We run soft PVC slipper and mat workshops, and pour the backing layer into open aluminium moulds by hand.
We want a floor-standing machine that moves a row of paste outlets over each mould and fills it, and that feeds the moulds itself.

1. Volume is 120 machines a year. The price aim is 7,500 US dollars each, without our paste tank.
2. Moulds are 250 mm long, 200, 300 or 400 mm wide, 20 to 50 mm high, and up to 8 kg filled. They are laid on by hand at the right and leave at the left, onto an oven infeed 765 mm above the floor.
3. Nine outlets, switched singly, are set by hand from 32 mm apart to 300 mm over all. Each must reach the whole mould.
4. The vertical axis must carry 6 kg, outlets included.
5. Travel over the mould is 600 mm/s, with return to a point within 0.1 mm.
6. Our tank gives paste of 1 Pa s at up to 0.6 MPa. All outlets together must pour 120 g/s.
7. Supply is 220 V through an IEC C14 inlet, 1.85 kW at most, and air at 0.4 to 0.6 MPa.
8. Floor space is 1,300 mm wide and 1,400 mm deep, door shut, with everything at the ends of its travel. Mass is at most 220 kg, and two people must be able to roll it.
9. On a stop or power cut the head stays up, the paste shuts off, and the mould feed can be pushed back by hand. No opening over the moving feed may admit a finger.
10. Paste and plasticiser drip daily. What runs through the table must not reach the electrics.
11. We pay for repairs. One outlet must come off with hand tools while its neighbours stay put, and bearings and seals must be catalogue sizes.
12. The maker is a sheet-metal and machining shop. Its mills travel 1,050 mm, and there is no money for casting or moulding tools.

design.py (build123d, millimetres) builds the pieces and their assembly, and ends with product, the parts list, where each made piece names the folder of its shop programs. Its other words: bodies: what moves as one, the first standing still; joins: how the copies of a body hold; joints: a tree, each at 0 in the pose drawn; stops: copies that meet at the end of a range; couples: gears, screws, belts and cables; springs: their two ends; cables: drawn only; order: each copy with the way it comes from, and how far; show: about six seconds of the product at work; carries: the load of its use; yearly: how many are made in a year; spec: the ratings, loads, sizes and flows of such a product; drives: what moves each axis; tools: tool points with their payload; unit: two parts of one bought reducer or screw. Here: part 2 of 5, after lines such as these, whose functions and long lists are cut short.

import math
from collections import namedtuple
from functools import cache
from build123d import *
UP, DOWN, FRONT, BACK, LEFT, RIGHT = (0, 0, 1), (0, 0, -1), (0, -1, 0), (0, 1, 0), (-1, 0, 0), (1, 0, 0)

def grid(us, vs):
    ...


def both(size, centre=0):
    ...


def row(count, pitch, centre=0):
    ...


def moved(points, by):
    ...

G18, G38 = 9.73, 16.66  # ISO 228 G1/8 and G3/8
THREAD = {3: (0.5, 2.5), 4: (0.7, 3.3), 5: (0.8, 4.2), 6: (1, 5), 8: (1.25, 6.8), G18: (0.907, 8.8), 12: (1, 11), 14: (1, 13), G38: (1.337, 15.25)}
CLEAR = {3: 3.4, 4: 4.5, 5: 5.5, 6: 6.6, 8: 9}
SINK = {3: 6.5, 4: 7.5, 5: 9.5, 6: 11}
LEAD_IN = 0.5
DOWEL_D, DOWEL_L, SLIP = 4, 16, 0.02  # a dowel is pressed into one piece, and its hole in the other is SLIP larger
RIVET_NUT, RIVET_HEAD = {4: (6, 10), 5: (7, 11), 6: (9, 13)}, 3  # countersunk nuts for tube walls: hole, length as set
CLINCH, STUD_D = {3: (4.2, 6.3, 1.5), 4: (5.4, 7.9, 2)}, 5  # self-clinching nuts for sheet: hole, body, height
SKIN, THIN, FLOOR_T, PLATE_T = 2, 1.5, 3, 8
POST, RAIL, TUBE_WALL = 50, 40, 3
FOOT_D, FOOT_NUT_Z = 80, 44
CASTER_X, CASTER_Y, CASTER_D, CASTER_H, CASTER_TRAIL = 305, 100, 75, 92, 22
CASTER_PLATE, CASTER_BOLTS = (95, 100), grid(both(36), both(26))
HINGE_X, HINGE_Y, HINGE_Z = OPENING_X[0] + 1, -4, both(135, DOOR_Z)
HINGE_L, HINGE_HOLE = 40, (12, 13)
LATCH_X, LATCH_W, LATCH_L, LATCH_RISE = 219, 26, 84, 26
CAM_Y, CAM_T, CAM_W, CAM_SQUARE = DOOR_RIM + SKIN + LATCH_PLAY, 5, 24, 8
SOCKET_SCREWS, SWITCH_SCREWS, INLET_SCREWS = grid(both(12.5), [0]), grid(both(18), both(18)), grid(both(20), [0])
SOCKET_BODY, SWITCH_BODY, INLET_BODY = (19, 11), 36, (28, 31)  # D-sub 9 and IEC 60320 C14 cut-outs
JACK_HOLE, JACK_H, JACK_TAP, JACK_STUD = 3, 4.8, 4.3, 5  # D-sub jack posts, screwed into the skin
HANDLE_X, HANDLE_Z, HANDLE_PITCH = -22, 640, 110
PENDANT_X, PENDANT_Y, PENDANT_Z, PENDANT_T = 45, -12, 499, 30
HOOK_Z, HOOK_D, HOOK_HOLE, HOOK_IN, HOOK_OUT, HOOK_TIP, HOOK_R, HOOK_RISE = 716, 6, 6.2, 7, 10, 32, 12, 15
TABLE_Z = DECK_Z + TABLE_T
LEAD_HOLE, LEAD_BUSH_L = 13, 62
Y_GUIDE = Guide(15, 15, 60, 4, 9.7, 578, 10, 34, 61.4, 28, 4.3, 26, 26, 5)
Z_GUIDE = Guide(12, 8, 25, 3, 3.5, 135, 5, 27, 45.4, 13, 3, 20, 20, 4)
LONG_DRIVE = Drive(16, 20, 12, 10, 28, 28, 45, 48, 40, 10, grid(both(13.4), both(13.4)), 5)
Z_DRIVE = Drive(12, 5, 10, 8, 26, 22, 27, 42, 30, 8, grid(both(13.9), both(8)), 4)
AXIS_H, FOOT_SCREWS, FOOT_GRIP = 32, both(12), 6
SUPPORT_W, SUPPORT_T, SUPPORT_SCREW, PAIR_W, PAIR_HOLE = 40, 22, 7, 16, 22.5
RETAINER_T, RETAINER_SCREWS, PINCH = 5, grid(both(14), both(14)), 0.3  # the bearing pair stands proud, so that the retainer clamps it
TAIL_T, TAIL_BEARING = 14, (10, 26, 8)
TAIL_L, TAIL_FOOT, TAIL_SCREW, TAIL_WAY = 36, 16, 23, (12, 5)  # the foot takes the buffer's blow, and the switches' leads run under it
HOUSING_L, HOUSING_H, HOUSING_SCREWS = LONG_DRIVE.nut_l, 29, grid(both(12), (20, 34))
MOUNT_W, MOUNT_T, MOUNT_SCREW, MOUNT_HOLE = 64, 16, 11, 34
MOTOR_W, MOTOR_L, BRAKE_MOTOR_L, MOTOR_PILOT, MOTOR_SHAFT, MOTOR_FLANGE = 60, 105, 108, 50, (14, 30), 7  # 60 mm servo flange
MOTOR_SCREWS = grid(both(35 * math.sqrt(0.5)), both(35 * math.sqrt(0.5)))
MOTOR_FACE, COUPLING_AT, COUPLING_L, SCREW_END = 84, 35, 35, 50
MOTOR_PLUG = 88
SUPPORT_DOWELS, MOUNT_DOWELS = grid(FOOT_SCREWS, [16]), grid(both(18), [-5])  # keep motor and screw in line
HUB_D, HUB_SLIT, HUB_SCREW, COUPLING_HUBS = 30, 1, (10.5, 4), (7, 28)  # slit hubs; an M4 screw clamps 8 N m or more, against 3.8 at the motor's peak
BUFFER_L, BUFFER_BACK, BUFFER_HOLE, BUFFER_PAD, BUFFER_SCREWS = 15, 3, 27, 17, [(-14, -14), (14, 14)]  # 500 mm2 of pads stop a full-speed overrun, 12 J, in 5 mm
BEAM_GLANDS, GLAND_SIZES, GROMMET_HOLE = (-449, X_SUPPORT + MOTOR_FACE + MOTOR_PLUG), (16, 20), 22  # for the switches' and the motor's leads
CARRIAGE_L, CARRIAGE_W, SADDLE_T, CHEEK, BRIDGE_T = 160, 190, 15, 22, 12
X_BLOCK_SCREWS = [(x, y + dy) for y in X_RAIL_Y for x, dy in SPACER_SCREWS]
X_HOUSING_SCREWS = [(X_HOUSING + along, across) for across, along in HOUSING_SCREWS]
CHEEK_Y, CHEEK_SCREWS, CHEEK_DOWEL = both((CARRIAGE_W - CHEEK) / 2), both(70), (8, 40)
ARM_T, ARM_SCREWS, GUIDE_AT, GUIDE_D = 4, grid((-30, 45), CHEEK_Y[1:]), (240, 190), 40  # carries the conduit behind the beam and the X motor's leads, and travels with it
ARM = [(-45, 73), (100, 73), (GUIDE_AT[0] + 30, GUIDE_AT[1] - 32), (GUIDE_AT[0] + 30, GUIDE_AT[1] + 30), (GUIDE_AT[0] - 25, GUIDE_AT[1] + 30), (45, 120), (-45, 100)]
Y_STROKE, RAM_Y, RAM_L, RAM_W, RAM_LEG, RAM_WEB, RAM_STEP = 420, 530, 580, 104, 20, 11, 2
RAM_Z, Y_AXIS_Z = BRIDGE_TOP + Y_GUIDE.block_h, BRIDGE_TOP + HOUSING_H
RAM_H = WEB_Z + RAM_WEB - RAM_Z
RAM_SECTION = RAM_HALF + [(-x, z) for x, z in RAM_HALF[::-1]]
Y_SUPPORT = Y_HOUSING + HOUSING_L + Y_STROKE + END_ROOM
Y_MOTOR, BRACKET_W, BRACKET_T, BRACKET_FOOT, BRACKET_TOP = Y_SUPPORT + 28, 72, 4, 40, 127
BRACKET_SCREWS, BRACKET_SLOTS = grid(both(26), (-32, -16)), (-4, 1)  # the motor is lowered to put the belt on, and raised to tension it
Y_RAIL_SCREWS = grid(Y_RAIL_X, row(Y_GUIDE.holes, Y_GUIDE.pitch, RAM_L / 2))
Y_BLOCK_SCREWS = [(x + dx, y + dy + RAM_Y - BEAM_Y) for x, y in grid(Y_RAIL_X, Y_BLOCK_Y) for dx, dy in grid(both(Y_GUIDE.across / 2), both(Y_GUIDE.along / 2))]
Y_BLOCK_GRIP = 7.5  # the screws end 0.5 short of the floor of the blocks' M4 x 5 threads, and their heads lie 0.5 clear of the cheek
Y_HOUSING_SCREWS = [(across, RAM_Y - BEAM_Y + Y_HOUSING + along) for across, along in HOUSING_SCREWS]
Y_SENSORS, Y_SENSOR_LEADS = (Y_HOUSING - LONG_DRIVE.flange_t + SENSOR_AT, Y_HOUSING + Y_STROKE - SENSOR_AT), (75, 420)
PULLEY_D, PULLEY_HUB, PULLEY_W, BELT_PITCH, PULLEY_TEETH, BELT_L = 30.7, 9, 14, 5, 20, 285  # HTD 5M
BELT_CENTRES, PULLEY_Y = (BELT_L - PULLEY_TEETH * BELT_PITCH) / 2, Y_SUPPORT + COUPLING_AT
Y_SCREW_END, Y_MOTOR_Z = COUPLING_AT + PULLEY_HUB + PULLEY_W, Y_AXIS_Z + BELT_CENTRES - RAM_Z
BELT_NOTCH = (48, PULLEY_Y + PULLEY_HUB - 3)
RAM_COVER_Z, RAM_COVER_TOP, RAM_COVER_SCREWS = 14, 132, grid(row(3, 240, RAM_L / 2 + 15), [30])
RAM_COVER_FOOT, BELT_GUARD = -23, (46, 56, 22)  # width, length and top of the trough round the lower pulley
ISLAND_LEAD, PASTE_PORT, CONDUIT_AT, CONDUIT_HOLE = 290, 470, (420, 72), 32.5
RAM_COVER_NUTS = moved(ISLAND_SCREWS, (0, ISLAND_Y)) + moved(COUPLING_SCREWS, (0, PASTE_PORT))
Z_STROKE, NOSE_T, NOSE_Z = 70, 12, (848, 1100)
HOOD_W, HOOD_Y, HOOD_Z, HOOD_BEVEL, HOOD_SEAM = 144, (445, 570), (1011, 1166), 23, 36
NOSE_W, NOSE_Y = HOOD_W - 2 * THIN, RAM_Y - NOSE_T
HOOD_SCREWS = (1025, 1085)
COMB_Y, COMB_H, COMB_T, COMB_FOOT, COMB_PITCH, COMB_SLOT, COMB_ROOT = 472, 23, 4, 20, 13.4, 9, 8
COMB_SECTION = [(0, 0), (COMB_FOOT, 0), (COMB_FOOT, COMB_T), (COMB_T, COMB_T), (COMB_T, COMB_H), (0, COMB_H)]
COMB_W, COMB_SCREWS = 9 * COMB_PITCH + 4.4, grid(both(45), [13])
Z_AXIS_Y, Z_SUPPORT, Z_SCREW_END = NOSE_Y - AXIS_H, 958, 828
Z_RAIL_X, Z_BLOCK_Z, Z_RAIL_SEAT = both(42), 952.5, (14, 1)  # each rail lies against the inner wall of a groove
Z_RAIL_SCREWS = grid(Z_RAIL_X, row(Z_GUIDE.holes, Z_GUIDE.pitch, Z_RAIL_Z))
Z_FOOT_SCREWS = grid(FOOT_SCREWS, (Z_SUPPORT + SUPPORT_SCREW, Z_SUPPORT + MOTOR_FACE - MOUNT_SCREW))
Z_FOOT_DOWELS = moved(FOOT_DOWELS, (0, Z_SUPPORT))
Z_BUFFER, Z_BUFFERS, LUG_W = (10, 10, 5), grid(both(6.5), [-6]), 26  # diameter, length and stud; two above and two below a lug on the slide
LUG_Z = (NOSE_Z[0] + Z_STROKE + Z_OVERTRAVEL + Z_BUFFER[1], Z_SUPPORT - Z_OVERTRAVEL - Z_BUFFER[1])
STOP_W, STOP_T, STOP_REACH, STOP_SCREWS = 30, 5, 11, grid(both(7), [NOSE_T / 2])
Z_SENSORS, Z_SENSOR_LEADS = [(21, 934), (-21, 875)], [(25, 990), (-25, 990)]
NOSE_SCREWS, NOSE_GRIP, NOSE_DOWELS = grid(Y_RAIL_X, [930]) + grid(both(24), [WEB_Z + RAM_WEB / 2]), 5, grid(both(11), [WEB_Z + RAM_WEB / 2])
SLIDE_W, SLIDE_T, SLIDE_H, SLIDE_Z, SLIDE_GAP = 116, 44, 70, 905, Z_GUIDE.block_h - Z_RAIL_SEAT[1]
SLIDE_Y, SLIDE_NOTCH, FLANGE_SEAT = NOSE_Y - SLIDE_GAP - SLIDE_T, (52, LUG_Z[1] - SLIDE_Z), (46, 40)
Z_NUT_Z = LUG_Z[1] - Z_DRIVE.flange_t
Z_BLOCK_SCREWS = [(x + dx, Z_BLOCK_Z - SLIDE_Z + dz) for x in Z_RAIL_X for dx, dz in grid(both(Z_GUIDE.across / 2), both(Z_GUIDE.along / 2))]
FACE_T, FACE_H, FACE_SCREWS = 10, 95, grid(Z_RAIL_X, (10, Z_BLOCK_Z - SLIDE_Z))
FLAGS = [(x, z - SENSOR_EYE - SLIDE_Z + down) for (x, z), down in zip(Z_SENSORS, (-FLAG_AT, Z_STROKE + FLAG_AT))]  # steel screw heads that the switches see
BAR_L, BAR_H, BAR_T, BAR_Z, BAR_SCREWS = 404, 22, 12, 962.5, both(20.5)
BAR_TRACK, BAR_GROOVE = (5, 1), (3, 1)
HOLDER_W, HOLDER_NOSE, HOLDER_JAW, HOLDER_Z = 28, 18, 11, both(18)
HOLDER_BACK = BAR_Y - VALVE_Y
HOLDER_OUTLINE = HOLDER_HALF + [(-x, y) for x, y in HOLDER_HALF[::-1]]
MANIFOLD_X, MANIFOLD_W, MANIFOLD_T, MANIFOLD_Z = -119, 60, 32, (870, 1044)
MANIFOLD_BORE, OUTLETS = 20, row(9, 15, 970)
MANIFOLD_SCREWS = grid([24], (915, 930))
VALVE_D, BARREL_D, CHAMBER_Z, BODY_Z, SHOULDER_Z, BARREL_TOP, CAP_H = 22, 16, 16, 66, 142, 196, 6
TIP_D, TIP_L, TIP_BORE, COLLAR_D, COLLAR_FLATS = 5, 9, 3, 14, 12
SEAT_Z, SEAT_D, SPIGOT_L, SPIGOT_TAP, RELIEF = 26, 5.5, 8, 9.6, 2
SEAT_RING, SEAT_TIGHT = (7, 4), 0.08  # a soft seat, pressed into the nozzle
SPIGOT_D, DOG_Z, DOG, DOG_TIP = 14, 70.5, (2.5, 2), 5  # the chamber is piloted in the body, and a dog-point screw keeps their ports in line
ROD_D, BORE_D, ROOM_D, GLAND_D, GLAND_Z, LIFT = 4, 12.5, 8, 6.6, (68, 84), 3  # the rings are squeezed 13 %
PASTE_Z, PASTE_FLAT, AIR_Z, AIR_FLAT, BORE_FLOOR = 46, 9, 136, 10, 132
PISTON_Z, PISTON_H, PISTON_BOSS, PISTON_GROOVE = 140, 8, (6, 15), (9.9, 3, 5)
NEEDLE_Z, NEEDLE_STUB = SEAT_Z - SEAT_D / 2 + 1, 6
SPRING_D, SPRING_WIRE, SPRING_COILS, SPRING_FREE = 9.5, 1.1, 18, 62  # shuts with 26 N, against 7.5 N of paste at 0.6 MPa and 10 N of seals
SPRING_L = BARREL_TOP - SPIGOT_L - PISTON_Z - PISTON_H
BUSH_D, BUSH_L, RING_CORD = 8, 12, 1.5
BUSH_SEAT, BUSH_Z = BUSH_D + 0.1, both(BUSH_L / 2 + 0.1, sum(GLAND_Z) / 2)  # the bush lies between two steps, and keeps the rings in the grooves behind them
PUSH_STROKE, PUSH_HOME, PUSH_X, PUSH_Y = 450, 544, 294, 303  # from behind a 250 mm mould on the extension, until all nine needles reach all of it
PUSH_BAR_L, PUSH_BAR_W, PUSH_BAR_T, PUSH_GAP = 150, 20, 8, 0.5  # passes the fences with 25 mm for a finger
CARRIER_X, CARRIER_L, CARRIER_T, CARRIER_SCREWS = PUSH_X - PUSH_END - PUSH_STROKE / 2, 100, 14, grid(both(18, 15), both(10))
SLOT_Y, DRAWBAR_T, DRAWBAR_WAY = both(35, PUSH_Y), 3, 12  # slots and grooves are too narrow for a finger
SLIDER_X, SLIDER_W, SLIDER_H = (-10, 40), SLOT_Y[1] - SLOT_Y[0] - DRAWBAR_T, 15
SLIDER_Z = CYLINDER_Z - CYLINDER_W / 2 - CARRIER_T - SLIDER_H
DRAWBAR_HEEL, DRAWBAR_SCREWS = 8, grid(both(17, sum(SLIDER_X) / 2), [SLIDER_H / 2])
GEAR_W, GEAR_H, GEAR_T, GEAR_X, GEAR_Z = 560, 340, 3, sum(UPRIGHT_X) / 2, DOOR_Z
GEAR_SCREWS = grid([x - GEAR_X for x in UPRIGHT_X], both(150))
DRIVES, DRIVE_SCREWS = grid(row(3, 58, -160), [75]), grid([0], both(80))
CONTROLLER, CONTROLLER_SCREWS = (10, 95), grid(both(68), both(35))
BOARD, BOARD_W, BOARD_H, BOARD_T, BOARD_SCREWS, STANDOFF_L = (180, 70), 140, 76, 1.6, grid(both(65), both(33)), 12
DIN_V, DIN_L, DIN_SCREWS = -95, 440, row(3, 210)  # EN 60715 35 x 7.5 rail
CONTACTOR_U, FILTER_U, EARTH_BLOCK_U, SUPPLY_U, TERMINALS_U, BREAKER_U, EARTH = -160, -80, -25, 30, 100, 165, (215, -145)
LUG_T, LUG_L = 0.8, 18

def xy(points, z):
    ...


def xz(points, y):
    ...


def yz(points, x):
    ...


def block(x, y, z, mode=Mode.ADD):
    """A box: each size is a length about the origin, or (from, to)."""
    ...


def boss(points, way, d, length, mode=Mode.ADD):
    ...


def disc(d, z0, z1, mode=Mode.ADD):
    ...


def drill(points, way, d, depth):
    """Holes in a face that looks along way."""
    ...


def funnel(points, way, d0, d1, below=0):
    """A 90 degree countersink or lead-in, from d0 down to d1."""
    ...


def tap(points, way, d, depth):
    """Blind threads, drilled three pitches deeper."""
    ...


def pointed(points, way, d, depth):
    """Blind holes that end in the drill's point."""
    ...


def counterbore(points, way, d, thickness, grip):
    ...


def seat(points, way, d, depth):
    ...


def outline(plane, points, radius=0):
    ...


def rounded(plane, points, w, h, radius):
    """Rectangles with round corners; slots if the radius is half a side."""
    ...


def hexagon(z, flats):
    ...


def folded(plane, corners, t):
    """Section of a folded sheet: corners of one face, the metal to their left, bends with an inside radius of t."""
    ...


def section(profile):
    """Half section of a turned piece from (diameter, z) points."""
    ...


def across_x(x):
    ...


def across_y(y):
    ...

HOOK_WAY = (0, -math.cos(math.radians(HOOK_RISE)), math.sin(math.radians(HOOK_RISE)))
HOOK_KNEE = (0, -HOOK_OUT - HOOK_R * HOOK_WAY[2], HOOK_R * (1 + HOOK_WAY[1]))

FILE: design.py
def make_saddle():
    with BuildPart() as part:
        block(CARRIAGE_L, CARRIAGE_W, (0, SADDLE_T))
        counterbore(xy(X_BLOCK_SCREWS, SADDLE_T), UP, 5, SADDLE_T, 7)
        counterbore(xy(X_HOUSING_SCREWS, SADDLE_T), UP, 5, SADDLE_T, FOOT_GRIP)
        drill(xy(grid(CHEEK_SCREWS, CHEEK_Y), SADDLE_T), UP, 6, SADDLE_T)
        drill(xy(grid([0], CHEEK_Y), SADDLE_T), UP, CHEEK_DOWEL[0], SADDLE_T)
        drill(xy(ARM_SCREWS, SADDLE_T), UP, 5, SADDLE_T)
    return part.part


def make_carriage_cheek():
    with BuildPart() as part:
        block(CARRIAGE_L, CHEEK, (0, CHEEK))
        drill(xy(grid(CHEEK_SCREWS, [0]), CHEEK), UP, CLEAR[6], CHEEK)
        drill([(0, 0, CHEEK)], UP, CHEEK_DOWEL[0] + SLIP, CHEEK)
    return part.part


def make_bridge_plate():
    with BuildPart() as part:
        block(CARRIAGE_L, CARRIAGE_W, (0, BRIDGE_T))
        counterbore(xy(grid(CHEEK_SCREWS, CHEEK_Y), BRIDGE_T), UP, 6, BRIDGE_T, 6)
        counterbore(xy(Y_BLOCK_SCREWS, 0), DOWN, 4, BRIDGE_T, Y_BLOCK_GRIP)
        counterbore(xy(Y_HOUSING_SCREWS, 0), DOWN, 5, BRIDGE_T, FOOT_GRIP)
        drill(xy(grid([0], CHEEK_Y), 0), DOWN, CHEEK_DOWEL[0] + SLIP, BRIDGE_T)
    return part.part


def make_conduit_arm():
    with BuildPart() as part:
        extrude(outline(Plane.XY, ARM, 8), -ARM_T)
        drill(xy(ARM_SCREWS, 0), UP, CLEAR[5], ARM_T)
        drill(xy([GUIDE_AT], 0), UP, GUIDE_D + 0.5, ARM_T)
    return part.part


# Pieces of the screw drives: the screw lies along z, and the face that they stand on looks to -y


def foot_dowels(points):
    drill(xz(points, -AXIS_H), FRONT, DOWEL_D + SLIP, DOWEL_L / 2 + 1)


def screw_support(drive):
    top = SUPPORT_T - PINCH
    with BuildPart() as part:
        block(SUPPORT_W, (-AXIS_H, SUPPORT_W / 2), (0, top))
        disc(PAIR_HOLE, 0, top, Mode.SUBTRACT)
        seat([(0, 0, top)], UP, drive.seat, PAIR_W - PINCH)
        tap(xy(RETAINER_SCREWS, top), UP, 4, 8.5)
        if drive is LONG_DRIVE:
            tap([(x, -y, 0) for x, y in BUFFER_SCREWS], DOWN, 4, 6.5)
        tap(xz(grid(FOOT_SCREWS, [SUPPORT_SCREW]), -AXIS_H), FRONT, 5, 11.5)
        foot_dowels(SUPPORT_DOWELS)
    return part.part


def make_screw_support():
    return screw_support(LONG_DRIVE)


def make_z_support():
    return screw_support(Z_DRIVE)


def make_bearing_retainer():
    with BuildPart() as part:
        extrude(rounded(Plane.XY, [(0, 0)], SUPPORT_W, SUPPORT_W, 4), RETAINER_T)
        disc(PAIR_HOLE, 0, RETAINER_T, Mode.SUBTRACT)
        drill(xy(RETAINER_SCREWS, RETAINER_T), UP, CLEAR[4], RETAINER_T)
    return part.part


def make_tail_support():
    with BuildPart() as part:
        block(SUPPORT_W, (-AXIS_H, SUPPORT_W / 2), (-TAIL_T, 0))
        block(SUPPORT_W, (-AXIS_H, TAIL_FOOT - AXIS_H), (-TAIL_L, 0))
        disc(PAIR_HOLE, -TAIL_T, 0, Mode.SUBTRACT)
        seat([(0, 0, 0)], UP, TAIL_BEARING[1], TAIL_BEARING[2] + 1)
        block(TAIL_WAY[0], (-AXIS_H, TAIL_WAY[1] - AXIS_H), (-TAIL_L, 0), Mode.SUBTRACT)
        tap(xy(BUFFER_SCREWS, 0), UP, 4, 6.5)
        drill(xz(grid(FOOT_SCREWS, [-TAIL_SCREW]), -AXIS_H), FRONT, CLEAR[5], TAIL_FOOT)
    return part.part


def make_nut_housing():
    with BuildPart() as part:
        block(SUPPORT_W, (-SUPPORT_W / 2 - 1, HOUSING_H), (0, HOUSING_L))
        seat([(0, 0, 0)], DOWN, LONG_DRIVE.nut_d, HOUSING_L)
        tap(xy(LONG_DRIVE.screws, 0), DOWN, 5, 11.5)
        tap(xz(HOUSING_SCREWS, HOUSING_H), BACK, 5, 11.5)
    return part.part


def make_motor_mount():
    with BuildPart() as part:
        block(MOUNT_W, MOUNT_W, (-MOUNT_T, 0))
        disc(MOUNT_HOLE, -MOUNT_T, 0, Mode.SUBTRACT)
        seat([(0, 0, 0)], UP, MOTOR_PILOT, 3.5)
        drill(xy(MOTOR_SCREWS, 0), UP, 5, MOUNT_T)
        tap(xz(grid(FOOT_SCREWS, [-MOUNT_SCREW]), -AXIS_H), FRONT, 5, 11.5)
        foot_dowels(MOUNT_DOWELS)
    return part.part


def make_motor_bracket():
    """Its origin lies on the ram's top, under the motor's face."""
    play, middle = BRACKET_SLOTS[1] - BRACKET_SLOTS[0], (0, Y_MOTOR_Z - RAM_H + sum(BRACKET_SLOTS) / 2)
    with BuildPart() as part:
        extrude(folded(Plane.YZ, [(-BRACKET_FOOT, 0), (BRACKET_T, 0), (BRACKET_T, BRACKET_TOP - RAM_H)], BRACKET_T), BRACKET_W / 2, both=True)
        for points, d in (([(0, 0)], MOTOR_PILOT + 0.2), (MOTOR_SCREWS, CLEAR[5])):
            extrude(rounded(Plane.XZ, moved(points, middle), d, d + play, d / 2), -BRACKET_T, mode=Mode.SUBTRACT)
        drill(xy(BRACKET_SCREWS, 0), DOWN, CLEAR[5], BRACKET_T)
    return part.part


# Ram and head


def make_ram():
    web = RAM_H - RAM_WEB
    with BuildPart() as part:
        extrude(outline(Plane.XZ, RAM_SECTION), RAM_L, dir=BACK)
        extrude(rounded(Plane.XY.offset(web), [(0, RAM_L)], BELT_NOTCH[0], 2 * (RAM_L - BELT_NOTCH[1]), 6), RAM_WEB, mode=Mode.SUBTRACT)
        tap(xy(Y_RAIL_SCREWS, 0), DOWN, Y_GUIDE.screw, 8)
        counterbore(xy(grid(FOOT_SCREWS, [Y_SUPPORT + SUPPORT_SCREW]), RAM_H), UP, 5, RAM_WEB, FOOT_GRIP)
        drill(xy(moved(SUPPORT_DOWELS, (0, Y_SUPPORT)), RAM_H), UP, DOWEL_D, RAM_WEB)
        drill(xy(moved(BRACKET_SCREWS, (0, Y_MOTOR)), RAM_H), UP, 5, RAM_WEB)
        drill(xy(grid([0], Y_SENSORS), RAM_H), UP, 3, RAM_WEB)
        drill(xy(grid([0], Y_SENSOR_LEADS), RAM_H), UP, LEAD_HOLE, RAM_WEB)
        tap(xz(moved(NOSE_SCREWS, (0, -RAM_Z)), 0), FRONT, 5, 12.5)
        pointed(xz(moved(NOSE_DOWELS, (0, -RAM_Z)), 0), FRONT, DOWEL_D, 10)
        tap(yz(RAM_COVER_SCREWS, RAM_W / 2), RIGHT, 4, 8)
        tap(yz(RAM_COVER_SCREWS, -RAM_W / 2), LEFT, 4, 8)
    return part.part


def make_ram_cover():
    half, top, end, relief, guard = RAM_W / 2 + THIN, RAM_COVER_TOP, RAM_L + 2, 2 * THIN + 1, BELT_GUARD[0] / 2
    with BuildPart() as part:
        extrude(folded(across_y(end - relief), [(half, RAM_COVER_Z), (half, top), (-half, top), (-half, RAM_COVER_Z)], THIN), end - relief - 1)
        extrude(folded(Plane.YZ, [(end, RAM_COVER_FOOT + relief), (end, top), (end - 20, top)], THIN), half - relief, both=True)
        extrude(folded(Plane.YZ, [(end - 20, RAM_COVER_FOOT), (end, RAM_COVER_FOOT), (end, 0)], THIN), guard - relief, both=True)
        extrude(folded(across_y(end - relief), [(-guard, BELT_GUARD[2]), (-guard, RAM_COVER_FOOT), (guard, RAM_COVER_FOOT), (guard, BELT_GUARD[2])], THIN), BELT_GUARD[1] - relief)
        extrude(rounded(Plane.XY.offset(top), [(0, 0)], 84, 72, 8), -THIN, mode=Mode.SUBTRACT)
        for x, way in ((half, RIGHT), (-half, LEFT)):
            drill(yz(RAM_COVER_SCREWS, x), way, CLEAR[4], THIN)
        drill(yz([CONDUIT_AT], half), RIGHT, CONDUIT_HOLE, THIN)
        drill(xy(RAM_COVER_NUTS, top), UP, CLINCH[3][0], THIN)
        drill([(0, ISLAND_LEAD, top)], UP, GROMMET_HOLE, THIN)
    return part.part


def make_nose_plate():
    """Its origin lies on the floor, under the middle of its front face."""
    with BuildPart() as part:
        block(NOSE_W, (0, NOSE_T), NOSE_Z)
        for side in (-1, 1):
            wall = Z_RAIL_X[1] - Z_GUIDE.w / 2
            block((side * wall, side * (wall + Z_RAIL_SEAT[0])), (0, Z_RAIL_SEAT[1]), NOSE_Z, Mode.SUBTRACT)
        drill(xz(Z_RAIL_SCREWS + Z_SENSORS, 0), FRONT, 3, NOSE_T)
        drill([(x, 0, Y_AXIS_Z - y) for x, y in BUFFER_SCREWS], FRONT, 4, NOSE_T)
        drill(xz(NOSE_DOWELS, 0), FRONT, DOWEL_D + SLIP, NOSE_T)
        drill(xz(Z_FOOT_DOWELS, 0), FRONT, DOWEL_D, NOSE_T)
        drill(xz(Z_SENSOR_LEADS, 0), FRONT, LEAD_HOLE, NOSE_T)
        tap(xy(STOP_SCREWS, NOSE_Z[0]), DOWN, 5, 12.5)
        counterbore(xz(NOSE_SCREWS, 0), FRONT, 5, NOSE_T, NOSE_GRIP)
        counterbore(xz(Z_FOOT_SCREWS, NOSE_T), BACK, 5, NOSE_T, FOOT_GRIP)
        seat([(0, NOSE_T, Y_AXIS_Z)], BACK, TAIL_BEARING[1], TAIL_BEARING[2] + 1)
        for x, way in ((NOSE_W / 2, RIGHT), (-NOSE_W / 2, LEFT)):
            tap(yz(grid([NOSE_T / 2], HOOD_SCREWS), x), way, 4, 8)
    return part.part


def make_stop_plate():
    with BuildPart() as part:
        block(STOP_W, (-STOP_REACH, NOSE_T), (-STOP_T, 0))
        drill(xy(STOP_SCREWS, 0), UP, CLEAR[5], STOP_T)
    return part.part


def make_hood():
    half, depth, height = HOOD_W / 2, HOOD_Y[1] - HOOD_Y[0], HOOD_Z[1] - HOOD_Z[0]
    top, seam, front = height - THIN, height - HOOD_SEAM, 2 * THIN + 1
    cheek = [(front, seam), (depth - THIN, seam), (depth - THIN, top - 1), (depth - THIN - 1, top), (HOOD_BEVEL + 1.5, top), (front, top - HOOD_BEVEL + 2.5)]
    with BuildPart() as part:
        extrude(folded(Plane.XY, [(-half, depth - THIN), (-half, 0), (half, 0), (half, depth - THIN)], THIN), seam)
        for x in (-half, half - THIN):
            extrude(outline(across_x(x), cheek), THIN, dir=RIGHT)
        for x, way in ((half, RIGHT), (-half, LEFT)):
            drill([(x, NOSE_Y + NOSE_T / 2 - HOOD_Y[0], z - HOOD_Z[0]) for z in HOOD_SCREWS], way, CLEAR[4], THIN)
    return part.part


def make_hood_top():
    depth, height = HOOD_Y[1] - HOOD_Y[0], HOOD_Z[1] - HOOD_Z[0]
    corners = [(depth, RAM_Z + RAM_COVER_TOP + 1 - HOOD_Z[0]), (depth, height), (HOOD_BEVEL, height), (0, height - HOOD_BEVEL), (0, height - HOOD_SEAM)]
    with BuildPart() as part:
        extrude(folded(Plane.YZ, corners, THIN), HOOD_W / 2, both=True)
        drill(xy(moved(COMB_SCREWS, (0, COMB_Y - HOOD_Y[0])), height), UP, CLINCH[3][0], THIN)
    return part.part


def make_tube_comb():
    with BuildPart() as part:
        extrude(outline(Plane.YZ, COMB_SECTION), COMB_W / 2, both=True)
        for x in row(9, COMB_PITCH):
            block(both(COMB_SLOT / 2, x), (0, COMB_T), (COMB_ROOT, COMB_H), Mode.SUBTRACT)
        drill(xy(COMB_SCREWS, COMB_T), UP, CLEAR[3], COMB_T)
    return part.part


def make_z_slide():
    axis, floor, lug = Z_AXIS_Y - SLIDE_Y, Z_NUT_Z - SLIDE_Z, [z - SLIDE_Z for z in LUG_Z]
    with BuildPart() as part:
        block(SLIDE_W, (0, SLIDE_T), (0, SLIDE_H))
        block(SLIDE_NOTCH[0], (0, SLIDE_T), (SLIDE_NOTCH[1], SLIDE_H), Mode.SUBTRACT)
        block(LUG_W, (SLIDE_T, SLIDE_T + STOP_REACH), lug)
        extrude(rounded(Plane.XY.offset(floor), [(0, 0)], FLANGE_SEAT[0], 2 * FLANGE_SEAT[1], 6), Z_DRIVE.flange_t, mode=Mode.SUBTRACT)
        seat([(0, axis, floor)], UP, Z_DRIVE.nut_d, floor)
        tap(xy(moved(Z_DRIVE.screws, (0, axis)), floor), UP, 4, 9.5)
        drill(xy(moved(Z_BUFFERS, (0, NOSE_Y - SLIDE_Y)), lug[1]), UP, 4, lug[1] - lug[0])
        counterbore(xz(Z_BLOCK_SCREWS, 0), FRONT, 3, SLIDE_T, 17)
        tap(xz(FACE_SCREWS, 0), FRONT, 5, 12.5)
        tap(xz(FLAGS, SLIDE_T), BACK, 4, 7.5)
    return part.part


def make_face_plate():
    with BuildPart() as part:
        block(SLIDE_W, (-FACE_T, 0), (0, FACE_H))
        counterbore(xz(FACE_SCREWS, -FACE_T), FRONT, 5, FACE_T, 5)
        drill(xz(grid(BAR_SCREWS, [BAR_Z - SLIDE_Z]), -FACE_T), FRONT, 5, FACE_T)
    return part.part


def make_valve_bar():
    with BuildPart() as part:
        block(BAR_L, (0, BAR_T), BAR_H)
        block(BAR_L, both(BAR_TRACK[0] / 2, BAR_T / 2), (BAR_H / 2 - BAR_TRACK[1], BAR_H / 2), Mode.SUBTRACT)  # track for the holders' screws
        block(BAR_L, (0, BAR_GROOVE[1]), BAR_GROOVE[0], Mode.SUBTRACT)
        counterbore([(x + dx, 0, 0) for x in (0, MANIFOLD_X) for dx in BAR_SCREWS], FRONT, 5, BAR_T, 6.5)
    return part.part


def make_valve_holder():
    back = HOLDER_BACK + HOLDER_JAW
    with BuildPart() as part:
        extrude(outline(Plane.XY.offset(HOLDER_Z[0]), HOLDER_OUTLINE), HOLDER_Z[1] - HOLDER_Z[0])
        block(HOLDER_W, (HOLDER_BACK, back), (-BAR_H / 2, BAR_H / 2 + 0.1), Mode.SUBTRACT)
        seat([(0, 0, HOLDER_Z[1])], UP, VALVE_D + 0.1, HOLDER_Z[1] - HOLDER_Z[0])
        drill([(0, HOLDER_BACK + BAR_T / 2, HOLDER_Z[1])], UP, 4, HOLDER_Z[1])
        drill([(0, -HOLDER_NOSE, 0)], FRONT, 4, HOLDER_NOSE)
    return part.part


def make_paste_distributor():
    """Its origin lies on the floor, under the middle of its front face."""
    half, top = MANIFOLD_W / 2, MANIFOLD_Z[1]
    outlets = yz(grid([MANIFOLD_BORE], OUTLETS), -half)
    with BuildPart() as part:
        block(MANIFOLD_W, (0, MANIFOLD_T), MANIFOLD_Z)
        drill([(0, MANIFOLD_BORE, top)], UP, G38, 9)
        pointed([(0, MANIFOLD_BORE, top)], UP, THREAD[G38][1], top - OUTLETS[0] + 6)
        tap(outlets, LEFT, G18, 8)
        drill(outlets, LEFT, 6.5, half)
        tap(xz(grid(BAR_SCREWS, [BAR_Z]) + MANIFOLD_SCREWS, 0), FRONT, 5, 11)
    return part.part


# Needle valve: outlines as (diameter, height above the tip)

NOZZLE = [(TIP_D - 1, 0), (TIP_D, 1), (TIP_D, TIP_L), (COLLAR_D, CHAMBER_Z - 4), (COLLAR_D, CHAMBER_Z), (10.6, CHAMBER_Z), (10.6, CHAMBER_Z + RELIEF),
          (12, CHAMBER_Z + RELIEF), (12, SEAT_Z - 3.2), (10.6, SEAT_Z - 2.5), (10.6, SEAT_Z)]
CHAMBER = [(16, CHAMBER_Z), (VALVE_D, CHAMBER_Z + 8), (VALVE_D, BODY_Z), (SPIGOT_D - 0.03, BODY_Z), (SPIGOT_D - 0.03, BODY_Z + SPIGOT_L - LEAD_IN), (SPIGOT_D - 2 * LEAD_IN, BODY_Z + SPIGOT_L)]
BODY = [(VALVE_D - 1, BODY_Z), (VALVE_D, BODY_Z + 0.5), (VALVE_D, SHOULDER_Z), (BARREL_D, SHOULDER_Z + 3), (BARREL_D, BARREL_TOP)]
CAP = [(12.6, BARREL_TOP - SPIGOT_L), (14, BARREL_TOP - SPIGOT_L + 0.7), (14, BARREL_TOP - RELIEF), (12.6, BARREL_TOP - RELIEF), (12.6, BARREL_TOP),
       (BARREL_D, BARREL_TOP), (BARREL_D, BARREL_TOP + CAP_H - 2), (BARREL_D - 4, BARREL_TOP + CAP_H)]
PISTON = [(BORE_D - 1.1, PISTON_Z), (BORE_D - 0.1, PISTON_Z + 0.5), (BORE_D - 0.1, PISTON_Z + PISTON_H), (PISTON_BOSS[0], PISTON_Z + PISTON_H),
          (PISTON_BOSS[0], PISTON_Z + PISTON_H + PISTON_BOSS[1] - 0.5), (PISTON_BOSS[0] - 1, PISTON_Z + PISTON_H + PISTON_BOSS[1])]
NEEDLE = [(2, NEEDLE_Z), (ROD_D, NEEDLE_Z + 1), (ROD_D, PISTON_Z), (2.3, PISTON_Z), (2.3, PISTON_Z + 1), (3, PISTON_Z + 1), (3, PISTON_Z + NEEDLE_STUB - 0.4),
          (2.2, PISTON_Z + NEEDLE_STUB)]
NOZZLE_RING_Z, ROOM_TOP, SPIGOT_ROOM, RELIEF_Z, WEEP_Z, VENT_Z = SEAT_Z + 1.2, 62, 12, 98, 76.5, 185  # the vent opens above the bore's lead-in, where the piston's ring passes clear
PASTE_FLAT_L, PASTE_THREAD, AIR_FLAT_L, CAP_FLATS = 16, 10, 10, 13


def turned(profile):
    revolve(section([(0, profile[0][1]), *profile, (0, profile[-1][1])]), Axis.Z)


def spanner_flats(across, z):
    for side in (-1, 1):
        block((side * across / 2, side * across), 2 * across, z, Mode.SUBTRACT)


def rod_gland(mouth, way, k):
    """From a mouth inward: the seat of the needle's bush, and behind it the groove of a ring."""
    step = [(0, 0, BUSH_Z[k])]
    seat([(0, 0, mouth)], way, BUSH_SEAT, abs(mouth - BUSH_Z[k]))
    drill(step, way, GLAND_D, abs(BUSH_Z[k] - GLAND_Z[k]))
    funnel(step, way, GLAND_D + 0.4, GLAND_D)


def make_valve_nozzle():
    with BuildPart() as part:
        turned(NOZZLE)
        disc(TIP_BORE, 0, SEAT_Z, Mode.SUBTRACT)
        seat([(0, 0, SEAT_Z)], UP, *SEAT_RING)
        spanner_flats(COLLAR_FLATS, (0, CHAMBER_Z))
    return part.part


def make_valve_seat():
    foot = SEAT_Z - SEAT_RING[1]
    with BuildPart() as part:
        disc(SEAT_RING[0] + SEAT_TIGHT, foot, SEAT_Z)
        disc(TIP_BORE, foot, SEAT_Z, Mode.SUBTRACT)
        funnel([(0, 0, SEAT_Z)], UP, SEAT_D, TIP_BORE)
    return part.part


def make_valve_chamber():
    mouth, port = [(0, 0, CHAMBER_Z)], [(0, PASTE_FLAT, PASTE_Z)]
    with BuildPart() as part:
        turned(CHAMBER)
        drill(mouth, DOWN, 12, SPIGOT_TAP)
        drill(mouth, DOWN, THREAD[12][1], NOZZLE_RING_Z - CHAMBER_Z)
        drill(mouth, DOWN, ROOM_D, ROOM_TOP - CHAMBER_Z)
        disc(ROD_D + 0.2, ROOM_TOP, GLAND_Z[0], Mode.SUBTRACT)
        rod_gland(BODY_Z + SPIGOT_L, UP, 0)
        drill([(0, SPIGOT_D / 2, DOG_Z)], BACK, DOG[0] + 0.05, SPIGOT_D / 2 - DOG_TIP)
        block(VALVE_D, (PASTE_FLAT, VALVE_D), both(PASTE_FLAT_L / 2, PASTE_Z), Mode.SUBTRACT)
        drill(port, BACK, G18, PASTE_THREAD)
        drill(port, BACK, THREAD[G18][1], PASTE_THREAD + 1.5)
    return part.part


def make_valve_body():
    mouth, top = [(0, 0, BODY_Z)], [(0, 0, BARREL_TOP)]
    with BuildPart() as part:
        turned(BODY)
        seat(mouth, DOWN, SPIGOT_D, SPIGOT_ROOM)
        rod_gland(BODY_Z + SPIGOT_ROOM, DOWN, 1)
        drill([(0, VALVE_D / 2, DOG_Z)], BACK, 4, VALVE_D / 2)
        drill(mouth, DOWN, ROD_D + 0.2, RELIEF_Z - BODY_Z)
        drill(top, UP, 14, SPIGOT_TAP)
        drill(top, UP, THREAD[14][1], SPIGOT_ROOM)
        funnel(top, UP, THREAD[14][1], BORE_D, SPIGOT_ROOM)
        drill(top, UP, BORE_D, BARREL_TOP - BORE_FLOOR)
        drill(top, UP, 9, BARREL_TOP - RELIEF_Z)
        block(VALVE_D, (AIR_FLAT, VALVE_D), both(AIR_FLAT_L / 2, AIR_Z), Mode.SUBTRACT)
        drill([(0, AIR_FLAT, AIR_Z)], BACK, 5, AIR_FLAT)
        drill([(0, VALVE_D / 2, z) for z in (WEEP_Z, VENT_Z)], BACK, 2, VALVE_D / 2 - 4)
    return part.part


def make_valve_cap():
    with BuildPart() as part:
        turned(CAP)
        disc(4, CAP[0][1], CAP[-1][1], Mode.SUBTRACT)
        spanner_flats(CAP_FLATS, (BARREL_TOP + 1, CAP[-1][1]))
    return part.part


def make_valve_piston():
    root, low, high = PISTON_GROOVE
    with BuildPart() as part:
        turned(PISTON)
        revolve(section([(root, PISTON_Z + low), (BORE_D, PISTON_Z + low), (BORE_D, PISTON_Z + high), (root, PISTON_Z + high)]), Axis.Z, mode=Mode.SUBTRACT)
        tap([(0, 0, PISTON_Z)], DOWN, 3, NEEDLE_STUB + 1)
    return part.part


def make_valve_needle():
    with BuildPart() as part:
        turned(NEEDLE)
    return part.part


def make_valve_spring():
    with BuildPart() as part:
        disc(SPRING_D, 0, SPRING_L)
        disc(SPRING_D - 2 * SPRING_WIRE, 0, SPRING_L, Mode.SUBTRACT)
    return part.part


# Mould pusher


def make_push_bar():
    with BuildPart() as part:
        block((0, PUSH_BAR_W), PUSH_BAR_L, (0, PUSH_BAR_T))
    return part.part


def make_pusher_slider():
    with BuildPart() as part:
        block(SLIDER_X, SLIDER_W, (0, SLIDER_H))
        counterbore(xy(CARRIER_SCREWS, 0), DOWN, 5, SLIDER_H, 8)
        tap(xz(DRAWBAR_SCREWS, -SLIDER_W / 2), FRONT, 5, 10.5)
        tap(xz(DRAWBAR_SCREWS, SLIDER_W / 2), BACK, 5, 10.5)
    return part.part


def make_drawbar():
    """Its origin is the slider's; the push bar lies on its end, against the heel."""
    face, table = PUSH_X - CARRIER_X, TABLE_Z - SLIDER_Z
    back, bed, under = face + PUSH_BAR_W, table + PUSH_GAP, table - DRAWBAR_WAY + PUSH_GAP
    blade = [(SLIDER_X[0], 0), (SLIDER_X[1], 0), (SLIDER_X[1], under), (back + DRAWBAR_HEEL, under), (back + DRAWBAR_HEEL, bed + PUSH_BAR_T), (back, bed + PUSH_BAR_T),
             (back, bed), (face, bed), (face, table - PUSH_GAP), (SLIDER_X[0], table - PUSH_GAP)]
    with BuildPart() as part:
        extrude(outline(Plane.XZ, blade), DRAWBAR_T / 2, both=True)
        drill(xz(DRAWBAR_SCREWS, DRAWBAR_T / 2), BACK, CLEAR[5], DRAWBAR_T)
    return part.part

# Electrics

GEAR_NUTS = [p for place in DRIVES for p in moved(DRIVE_SCREWS, place)] + moved(CONTROLLER_SCREWS, CONTROLLER) + grid(DIN_SCREWS, [DIN_V])


def make_gear_plate():
    with BuildPart() as part:
        extrude(rounded(Plane.XY, [(0, 0)], GEAR_W, GEAR_H, 5), -GEAR_T)
        drill(xy(GEAR_SCREWS, 0), UP, CLEAR[5], GEAR_T)
        drill(xy(GEAR_NUTS, 0), UP, CLINCH[4][0], GEAR_T)
        drill(xy([EARTH], 0), UP, STUD_D, GEAR_T)
        drill(xy(moved(BOARD_SCREWS, BOARD), 0), UP, 4.2, GEAR_T)
    return part.part


def make_output_board():
    with BuildPart() as part:
        block(BOARD_W, BOARD_H, (0, BOARD_T))
        drill(xy(BOARD_SCREWS, BOARD_T), UP, 3.2, BOARD_T)
    return part.part


# Standard parts


def shank(d, length):
    revolve(section([(0, 0), (d, 0), (d, 0.1 * d - length), (0.8 * d, -length), (0, -length)]), Axis.Z)


@cache
def make_cap_screw(d, length):
    head, key = {3: (5.5, 2.5), 4: (7, 3), 5: (8.5, 4), 6: (10, 5)}[d]
    with BuildPart() as part:
        shank(d, length)
        turned([(head, 0), (head, 0.9 * d), (0.9 * head, d)])
        extrude(hexagon(d, key), -0.55 * d, mode=Mode.SUBTRACT)
    return part.part


@cache
def make_button_screw(d, length):
    head, key = {3: (5.7, 2), 4: (7.6, 2.5), 5: (9.5, 3), 6: (10.5, 4)}[d]
    with BuildPart() as part:
        shank(d, length)
        turned([(head, 0), (head, 0.08 * d), (0.8 * head, 0.35 * d), (0.5 * head, 0.55 * d)])
        extrude(hexagon(0.55 * d, key), -0.35 * d, mode=Mode.SUBTRACT)
    return part.part


@cache
def make_flat_screw(d, length):
    with BuildPart() as part:
        shank(d, length)
        turned([(d, -0.62 * d), (2.24 * d, 0)])
        extrude(hexagon(0, {4: 2.5, 5: 3, 6: 4}[d]), -0.4 * d, mode=Mode.SUBTRACT)
    return part.part


@cache
def make_set_screw(d, length):
    with BuildPart() as part:
        shank(d, length)
        extrude(hexagon(0, d / 2), -d / 2, mode=Mode.SUBTRACT)
    return part.part


def make_dog_screw():
    with BuildPart() as part:
        turned([(DOG[0], -6), (DOG[0], DOG[1] - 6), (4, DOG[1] - 5.4), (4, 0)])
        extrude(hexagon(0, 2), -2, mode=Mode.SUBTRACT)
    return part.part


@cache
def make_nut(d, flats, height):
    with BuildPart() as part:
        extrude(hexagon(0, flats), height)
        revolve(section([(d, 0), (flats, 0), (1.2 * flats, 0.058 * flats), (1.2 * flats, height - 0.058 * flats), (flats, height), (d, height)]), Axis.Z, mode=Mode.INTERSECT)
    return part.part


@cache
def make_sleeve(inside, outside, length):
    """A bearing ring, bush, standoff or ferrite."""
    with BuildPart() as part:
        disc(outside, 0, length)
        disc(inside, 0, length, Mode.SUBTRACT)
    return part.part


@cache
def make_pin(d, length):
    with BuildPart() as part:
        turned([(0.85 * d, 0), (d, 0.1 * d), (d, length - 0.1 * d), (0.85 * d, length)])
    return part.part


@cache
def make_o_ring(bore):
    with BuildPart() as part:
        Torus((bore + RING_CORD) / 2, RING_CORD / 2)
    return part.part


@cache
def make_rivet_nut(d):
    """As set, with its bulge behind the wall."""
    hole, length = RIVET_NUT[d]
    body, wall = hole - 0.1, TUBE_WALL
    with BuildPart() as part:
        turned([(body, -length), (body, -wall - 2), (hole + 2.5, -wall - 1.5), (hole + 2.5, -wall - 0.3), (hole + 2, -wall), (body, -wall),
                (body, (body - hole - RIVET_HEAD) / 2), (hole + RIVET_HEAD, 0)])
        disc(d, -length, 0, Mode.SUBTRACT)
        disc(d + 0.4, -wall - 2, 0, Mode.SUBTRACT)
    return part.part


@cache
def make_clinch_nut(d):
    hole, body, height = CLINCH[d]
    with BuildPart() as part:
        turned([(hole, -0.9), (hole, 0), (body, 0), (body, height)])
        disc(d, -0.9, height, Mode.SUBTRACT)
    return part.part


def make_jack_post():
    with BuildPart() as part:
        extrude(hexagon(0, 4.75), JACK_H)
        shank(3, JACK_STUD)
        drill([(0, 0, JACK_H)], UP, 3, JACK_TAP)
    return part.part


def make_stud():
    with BuildPart() as part:
        turned([(5, 0), (5, 15.4), (3.8, 16)])
    return part.part


def make_earth_lug():
    with BuildPart() as part:
        disc(10, 0, LUG_T)
        block((0, 10), 4, (0, LUG_T))
        boss([(8, 0, 2.3)], RIGHT, 4.5, LUG_L - 8)
        disc(5.3, 0, LUG_T, Mode.SUBTRACT)
    return part.part


def make_grommet():
    with BuildPart() as part:
        turned([(21, -SKIN - 2), (24, -SKIN), (GROMMET_HOLE, -SKIN), (GROMMET_HOLE, 0), (28, 0), (26, 2)])
        disc(17, -SKIN - 2, 2, Mode.SUBTRACT)
    return part.part


# Bought units: feet, casters and door furniture


def make_foot():
    with BuildPart() as part:
        turned([(FOOT_D, 6), (FOOT_D, 12), (FOOT_D - 6, 15), (30, 28), (26, 32), (16, 32), (16, 174), (14, 175)])
        extrude(hexagon(32, 19), 10)
        with PolarLocations(0, 8):
            add(extrude(outline(Plane.XZ.offset(-2), [(12, 20), (36, 14), (36, 17), (12, 32)]), 4, dir=FRONT, mode=Mode.PRIVATE))
    return part.part


def make_foot_pad():
    with BuildPart() as part:
        turned([(FOOT_D - 4, 0), (FOOT_D, 2), (FOOT_D, 6)])
    return part.part


CASTER_AXLE = (CASTER_TRAIL, 0, CASTER_D / 2 - CASTER_H)


def make_caster_fork():
    x, _, z = CASTER_AXLE
    with BuildPart() as part:
        extrude(rounded(Plane.XY, [(0, 0)], 90, 68, 8), -3)
        drill(xy(CASTER_BOLTS, 0), UP, CLEAR[6], 3)
        disc(48, -12, -3)
        block((-24, 26), 37, (-15, -12))
        for y in (-18.5, 16):
            extrude(outline(across_y(y), [(-24, -12), (26, -12), (x + 13, z), (x + 6, z - 12), (x - 10, z - 10)], 1), 2.5, dir=BACK)
        boss([(x, -26, z)], BACK, 8, 52)
        for side in (-1, 1):
            with BuildSketch(Plane((x, side * 18.5, z), z_dir=(0, side, 0))):
                RegularPolygon(7.5, 6)
            extrude(amount=6)
    return part.part


def make_caster_wheel():
    with BuildPart() as part:
        disc(CASTER_D, -14, 14)
        fillet(part.edges().filter_by(GeomType.CIRCLE), 5)
        for z in (-14, 11):
            disc(CASTER_D - 22, z, z + 3, Mode.SUBTRACT)
        disc(20, -15.8, 15.8)
        disc(8.1, -16, 16, Mode.SUBTRACT)
    return part.part


def hinge_leaf(side):
    """About the pin; side -1 is the leaf on the post."""
    knuckles, pitch = row(5, HINGE_L / 5), HINGE_L / 5
    mine = knuckles[::2] if side < 0 else knuckles[1::2]
    with BuildPart() as part:
        block((side * 4, side * 17), (-HINGE_Y - 2, -HINGE_Y), HINGE_L)
        for z in mine:
            disc(7, z - pitch / 2 + 0.05, z + pitch / 2 - 0.05)
            block((0, side * 5), (-HINGE_Y - 2, -HINGE_Y), both(pitch / 2 - 0.05, z))
        if side < 0:
            disc(3.5, -HINGE_L / 2, HINGE_L / 2)
        else:
            disc(3.6, -HINGE_L / 2, HINGE_L / 2, Mode.SUBTRACT)
        drill(xz(grid([side * HINGE_HOLE[0]], both(HINGE_HOLE[1])), -HINGE_Y), BACK, CLEAR[3], 2)
    return part.part


def make_post_leaf():
    return hinge_leaf(-1)


def make_door_leaf():
    return hinge_leaf(1)


def make_latch_body():
    with BuildPart() as part:
        extrude(rounded(Plane.XZ, [(0, -LATCH_RISE)], LATCH_W, LATCH_L, LATCH_W / 2), 3)
        boss([(0, 0, 0)], BACK, 22, CAM_Y - 0.1)
        drill([(0, -3, 0)], FRONT, 12.1, CAM_Y + 3)
        boss([(0, -3, -LATCH_RISE - 28)], FRONT, 15, 1.5)
    return part.part


def make_latch_lever():
    with BuildPart() as part:
        extrude(rounded(across_y(-3.05), [(0, -17)], 17, 52, 8), 2.5)
        boss([(0, -3.05, 0)], BACK, 12, CAM_Y + 3.05)
        block(CAM_SQUARE, (CAM_Y, CAM_Y + CAM_T - 0.2), CAM_SQUARE)
        drill([(0, CAM_Y + CAM_T, 0)], BACK, 5, 13)
    return part.part


def make_handle():
    half = HANDLE_PITCH / 2
    with BuildPart() as part:
        with BuildSketch(Plane.YZ):
            RectangleRounded(80, HANDLE_PITCH + 16, 24)
            RectangleRounded(54, HANDLE_PITCH - 16, 12, mode=Mode.SUBTRACT)
        extrude(amount=9, both=True)
        fillet(part.edges().filter_by(Axis.X, reverse=True), 4)
        split(bisect_by=Plane.XZ, keep=Keep.TOP)
        boss(xz(grid([0], both(half)), 0), FRONT, 25, 9)
        drill(xz(grid([0], both(half)), 0), BACK, 6, 12)
    return part.part


# Bought units on a panel: its face is z = 0


def make_main_switch():
    with BuildPart() as part:
        extrude(rounded(Plane.XY, [(0, 0)], 48, 48, 3), 4)
        disc(SWITCH_BODY, -52, 0)
        drill(xy(SWITCH_SCREWS, 4), UP, CLEAR[3], 4)
        disc(8.1, -10, 4, Mode.SUBTRACT)
    return part.part


def make_switch_knob():
    with BuildPart() as part:
        turned([(8, -10), (8, 4), (32, 4), (30, 10)])
        extrude(outline(Plane.XY.offset(4.5), [(-15, -6), (8, -6), (21, 0), (8, 6), (-15, 6)], 1.5), 19)
    return part.part


def make_mains_inlet():
    with BuildPart() as part:
        extrude(outline(Plane.XY, [(-25, 0), (-15, -18), (15, -18), (25, 0), (15, 18), (-15, 18)], 3), 3)
        extrude(rounded(Plane.XY, [(0, 0)], *INLET_BODY, 2), -26)
        extrude(outline(Plane.XY.offset(3), [(-12, -3), (12, -3), (12, 8), (7, 13), (-7, 13), (-12, 8)]), -18, mode=Mode.SUBTRACT)
        for x, y in ((-7, 3), (7, 3), (0, 7)):
            block(both(1, x), both(2, y), (-15, -2))
        block(22, (-14, -6), (3, 4))  # fuse drawer
        drill(xy(INLET_SCREWS, 3), UP, CLEAR[3], 3)
    return part.part


def make_pendant_socket():
    with BuildPart() as part:
        extrude(rounded(Plane.XY, [(0, 0)], 31, 12.5, 1.5), 1)
        extrude(rounded(Plane.XY, [(0, 0)], *SOCKET_BODY, 2), -12)
        extrude(rounded(Plane.XY.offset(1), [(0, 0)], 16.6, 8, 2), -6.5, mode=Mode.SUBTRACT)
        drill(xy(SOCKET_SCREWS, 1), UP, CLEAR[3], 1)
    return part.part


def make_plug():
    with BuildPart() as part:
        extrude(outline(Plane.XZ, [(-16.5, 0), (16.5, 0), (16.5, 21), (9, 21), (6, 35), (-6, 35), (-9, 21), (-16.5, 21)], 0.8), 7.5, both=True)
        extrude(rounded(Plane.XY, [(0, 0)], 16.4, 7.8, 2), -6)
        turned([(10, 35), (8, 44)])
        drill(xy(SOCKET_SCREWS, 21), UP, CLEAR[3], 21)
        drill(xy(SOCKET_SCREWS, 0), DOWN, 6, JACK_H)
    return part.part


def make_button_body():
    with BuildPart() as part:
        turned([(18, -36), (18, -12), (22, -12), (22, 0), (29, 0), (29, 7), (27, 9)])
        disc(23.2, 3, 9, Mode.SUBTRACT)
    return part.part


def make_button_cap():
    with BuildPart() as part:
        turned([(23, 3), (23, 11.5), (20, 13)])
    return part.part


def make_program_key():
    with BuildPart() as part:
        turned([(9.5, -14), (9.5, -THIN), (7, -THIN), (7, 3), (4, 3), (4, 8)])
        for x in both(2.2):
            block(both(0.8, x), 0.6, (-19.1, -14))
    return part.part


@cache
def make_cable_gland(d, bore):
    with BuildPart() as part:
        turned([(d, -9), (d, 0), (d + 2, 0), (d + 2, 20), (d - 2, 24)])
        extrude(hexagon(0, d + 4), 5)
        disc(bore, -9, 24, Mode.SUBTRACT)
    return part.part


def make_lead_bush():
    with BuildPart() as part:
        turned([(LEAD_HOLE - 1, -LEAD_BUSH_L), (LEAD_HOLE, 1 - LEAD_BUSH_L), (LEAD_HOLE, 0), (LEAD_HOLE + 4, 0), (LEAD_HOLE + 4, 1.5)])
        disc(LEAD_HOLE - 2.5, -LEAD_BUSH_L, 1.5, Mode.SUBTRACT)
    return part.part


def make_conduit_gland():
    with BuildPart() as part:
        turned([(32, -10), (32, 0), (36, 0), (36, 20), (33, 24)])
        extrude(hexagon(0, 38), 6)
        disc(25, -10, 24, Mode.SUBTRACT)
        disc(28.5, 8, 24, Mode.SUBTRACT)
    return part.part


def make_conduit_guide():
    with BuildPart() as part:
        turned([(GUIDE_D, -14), (GUIDE_D, 0), (GUIDE_D + 8, 0), (GUIDE_D + 8, 8)])
        revolve(section([(0, -14), (35, -14), (31, -9), (30, -3), (32, 3), (40, 8), (0, 8)]), Axis.Z, mode=Mode.SUBTRACT)
    return part.part


# Teach pendant: its back is y = 0, its foot z = 0

PENDANT_SCREEN, PENDANT_BEZEL, PENDANT_KEYPAD, KEY = (165, 80, 50), (166.5, 100, 73), (65, 84, 114), (13, 11.5)
PENDANT_JACKS = moved(SOCKET_SCREWS, (0, -PENDANT_T / 2))


def pendant_patch(patch, depth, grow=0, mode=Mode.ADD):
    z, w, h = patch
    extrude(rounded(across_y(-PENDANT_T), [(0, z)], w + grow, h + grow, 3), -depth, mode=mode)


def make_pendant_case():
    half = [(48, 0), (48, 120), (55.5, 128), (55.5, 206), (30, 209)]
    with BuildPart() as part:
        extrude(outline(Plane.XZ, half + [(-x, z) for x, z in half[::-1]], 4), PENDANT_T, dir=FRONT)
        chamfer(part.edges().filter_by(Axis.Y, reverse=True), 1.5)
        extrude(outline(across_y(-10), [(-40, 204), (40, 204), (27, 236), (-27, 236)], 3), 10, dir=FRONT)
        extrude(outline(across_y(-10), [(-30, 211), (30, 211), (24, 222), (-24, 222)], 1.5), 10, dir=FRONT, mode=Mode.SUBTRACT)
        boss([Vector(HOOK_KNEE) + (0, -PENDANT_Y, HOOK_Z - PENDANT_Z)], HOOK_WAY, HOOK_D, HOOK_TIP, Mode.SUBTRACT)
        pendant_patch(PENDANT_BEZEL, 1, 0.2, Mode.SUBTRACT)
        pendant_patch(PENDANT_KEYPAD, 1, 0.2, Mode.SUBTRACT)
        extrude(rounded(Plane.XY, [(0, -PENDANT_T / 2)], 16.6, 8, 2), 6.5, mode=Mode.SUBTRACT)
        boss(xy(PENDANT_JACKS, 0), DOWN, 5, JACK_H)
        drill(xy(PENDANT_JACKS, -JACK_H), DOWN, 3, JACK_TAP)
    return part.part


def make_pendant_bezel():
    with BuildPart() as part:
        pendant_patch(PENDANT_BEZEL, 1)
        pendant_patch(PENDANT_SCREEN, 1, 0.2, Mode.SUBTRACT)
    return part.part


def make_pendant_screen():
    with BuildPart() as part:
        pendant_patch(PENDANT_SCREEN, 1)
    return part.part


def make_pendant_keypad():
    with BuildPart() as part:
        pendant_patch(PENDANT_KEYPAD, 1)
    return part.part


def make_pendant_key():
    with BuildPart() as part:
        extrude(rounded(Plane.XZ, [(0, 0)], *KEY, 3), 1.2)
    return part.part


# Bought units of the axes; their balls, races and windings, and the belt's teeth, aren't drawn


def make_rail(g):
    with BuildPart() as part:
        block(g.length, g.w, (0, g.h))
        for side in (-1, 1):
            block(g.length, (side * 0.42 * g.w, side * g.w), (0.55 * g.h, 0.8 * g.h), Mode.SUBTRACT)
        counterbore(xy(grid(row(g.holes, g.pitch), [0]), g.h), UP, g.screw, g.h, g.seat)
    return part.part


def block_screws(g):
    return xy(grid(both(g.along / 2), both(g.across / 2)), g.block_h)


def make_block(g):
    steel = 0.66 * g.block_l
    with BuildPart() as part:
        block(steel, g.block_w, (g.gap, g.block_h))
        block(g.block_l, g.block_w - 1, (g.gap, g.block_h - 0.6))  # end caps with wipers
        block(g.block_l, g.w + 0.1, (0, g.h + 0.3), Mode.SUBTRACT)
        for side in (-1, 1):
            block(g.block_l, (side * (0.42 * g.w + 0.05), side * 0.6 * g.w), (0.55 * g.h + 0.03, 0.8 * g.h - 0.03))
        drill(block_screws(g), UP, g.screw, g.depth)
    return part.part


def make_ball_screw(drive, length, end=SCREW_END, tail=True):
    """Sold with its ends machined; length runs from the support to the tail bearing."""
    tight = TAIL_BEARING[0] + 0.01
    start = [(tight - 1, -length - TAIL_BEARING[2]), (tight, 0.5 - length - TAIL_BEARING[2]), (tight, -length), (14, -length), (14, 2 - length), (drive.d, 3 - length)]
    with BuildPart() as part:
        turned((start if tail else [(drive.d - 2, -length), (drive.d, 1 - length)])
               + [(drive.d, SUPPORT_T - PAIR_W), (drive.journal, SUPPORT_T - PAIR_W), (drive.journal, COUPLING_AT - 1), (drive.end, COUPLING_AT - 1), (drive.end, end - 0.5), (drive.end - 1, end)])
    return part.part


def make_ball_nut(drive):
    flats = (drive.flange_d, drive.flange_w) if drive is Z_DRIVE else (drive.flange_w, drive.flange_d)
    with BuildPart() as part:
        disc(drive.flange_d, -drive.flange_t, 0)
        block(*flats, (-drive.flange_t, 0), Mode.INTERSECT)
        disc(drive.nut_d - 0.03, 0, drive.nut_l)
        disc(drive.d + 0.06, -drive.flange_t, drive.nut_l, Mode.SUBTRACT)
        drill(xy(drive.screws, 0), UP, CLEAR[drive.screw], drive.flange_t)
    return part.part


def make_lock_nut(d):
    with BuildPart() as part:
        disc(d + 5, 0, 5)
        extrude(hexagon(5, d + 7), 6)
        disc(d, 0, 11, Mode.SUBTRACT)
    return part.part


def make_motor(length):
    half = MOTOR_W / 2
    with BuildPart() as part:
        extrude(rounded(Plane.XY, [(0, 0)], MOTOR_W, MOTOR_W, 3), MOTOR_FLANGE)
        block(MOTOR_W, MOTOR_W, (MOTOR_FLANGE, length))
        drill(xy(grid(both(half - 3), both(half - 3)), length), UP, 17, length - MOTOR_FLANGE)
        revolve(section([(MOTOR_W - 1, length - 28), (2 * MOTOR_W, length - 28), (2 * MOTOR_W, length - 27), (MOTOR_W - 1, length - 27)]), Axis.Z, mode=Mode.SUBTRACT)  # joint of the encoder cap
        disc(MOTOR_PILOT - 0.03, -3, 0)
        for y in both(8):
            block((half, half + 9), both(6.5, y), both(8, MOTOR_PLUG))  # power and encoder plugs
        drill(xy(MOTOR_SCREWS, MOTOR_FLANGE), UP, CLEAR[5], MOTOR_FLANGE)
        disc(MOTOR_SHAFT[0] + 0.06, -3, 70, Mode.SUBTRACT)
    return part.part


def make_motor_shaft():
    d, length = MOTOR_SHAFT
    with BuildPart() as part:
        turned([(d - 1, -length), (d, 0.5 - length), (d, 70)])
    return part.part


def clamp_hub(z, span):
    """The slit of a hub, and the screw hole across it."""
    x, head = HUB_SCREW
    block((0, HUB_D), HUB_SLIT, span, Mode.SUBTRACT)
    drill([(x, HUB_D / 2, z)], BACK, SINK[4], HUB_D / 2 - head)
    drill([(x, head, z)], BACK, CLEAR[4], head)
    drill([(x, 0, z)], BACK, 4, HUB_D / 2)


def make_coupling(bore):
    with BuildPart() as part:
        turned([(HUB_D - 1, 0), (HUB_D, 0.5), (HUB_D, 14), (27, 14), (27, 21), (HUB_D, 21), (HUB_D, COUPLING_L - 0.5), (HUB_D - 1, COUPLING_L)])
        disc(bore + 0.02, 0, SCREW_END - COUPLING_AT, Mode.SUBTRACT)
        disc(MOTOR_SHAFT[0] + 0.02, MOTOR_FACE - MOTOR_SHAFT[1] - COUPLING_AT - 1, COUPLING_L, Mode.SUBTRACT)
        for z in COUPLING_HUBS:
            clamp_hub(z, both(7, z))
    return part.part


def make_pulley(bore):
    end = PULLEY_HUB + PULLEY_W
    with BuildPart() as part:
        disc(PULLEY_D, PULLEY_HUB + 1, end - 1)
        with PolarLocations(PULLEY_D / 2 - 0.5, PULLEY_TEETH, start_angle=9):
            Cylinder(1.5, 2 * end, mode=Mode.SUBTRACT)
        for z in (PULLEY_HUB, end - 1):
            disc(36, z, z + 1)
        disc(HUB_D, 0, PULLEY_HUB)
        disc(bore + 0.02, 0, end, Mode.SUBTRACT)
        clamp_hub(PULLEY_HUB / 2, (0, PULLEY_HUB))
    return part.part


def make_belt():
    with BuildPart() as part:
        for grow, mode in ((3.2, Mode.ADD), (0, Mode.SUBTRACT)):
            d = PULLEY_D + grow
            extrude(rounded(Plane.XY, [(0, -BELT_CENTRES / 2)], d, BELT_CENTRES + d, d / 2), 5, both=True, mode=mode)
    return part.part
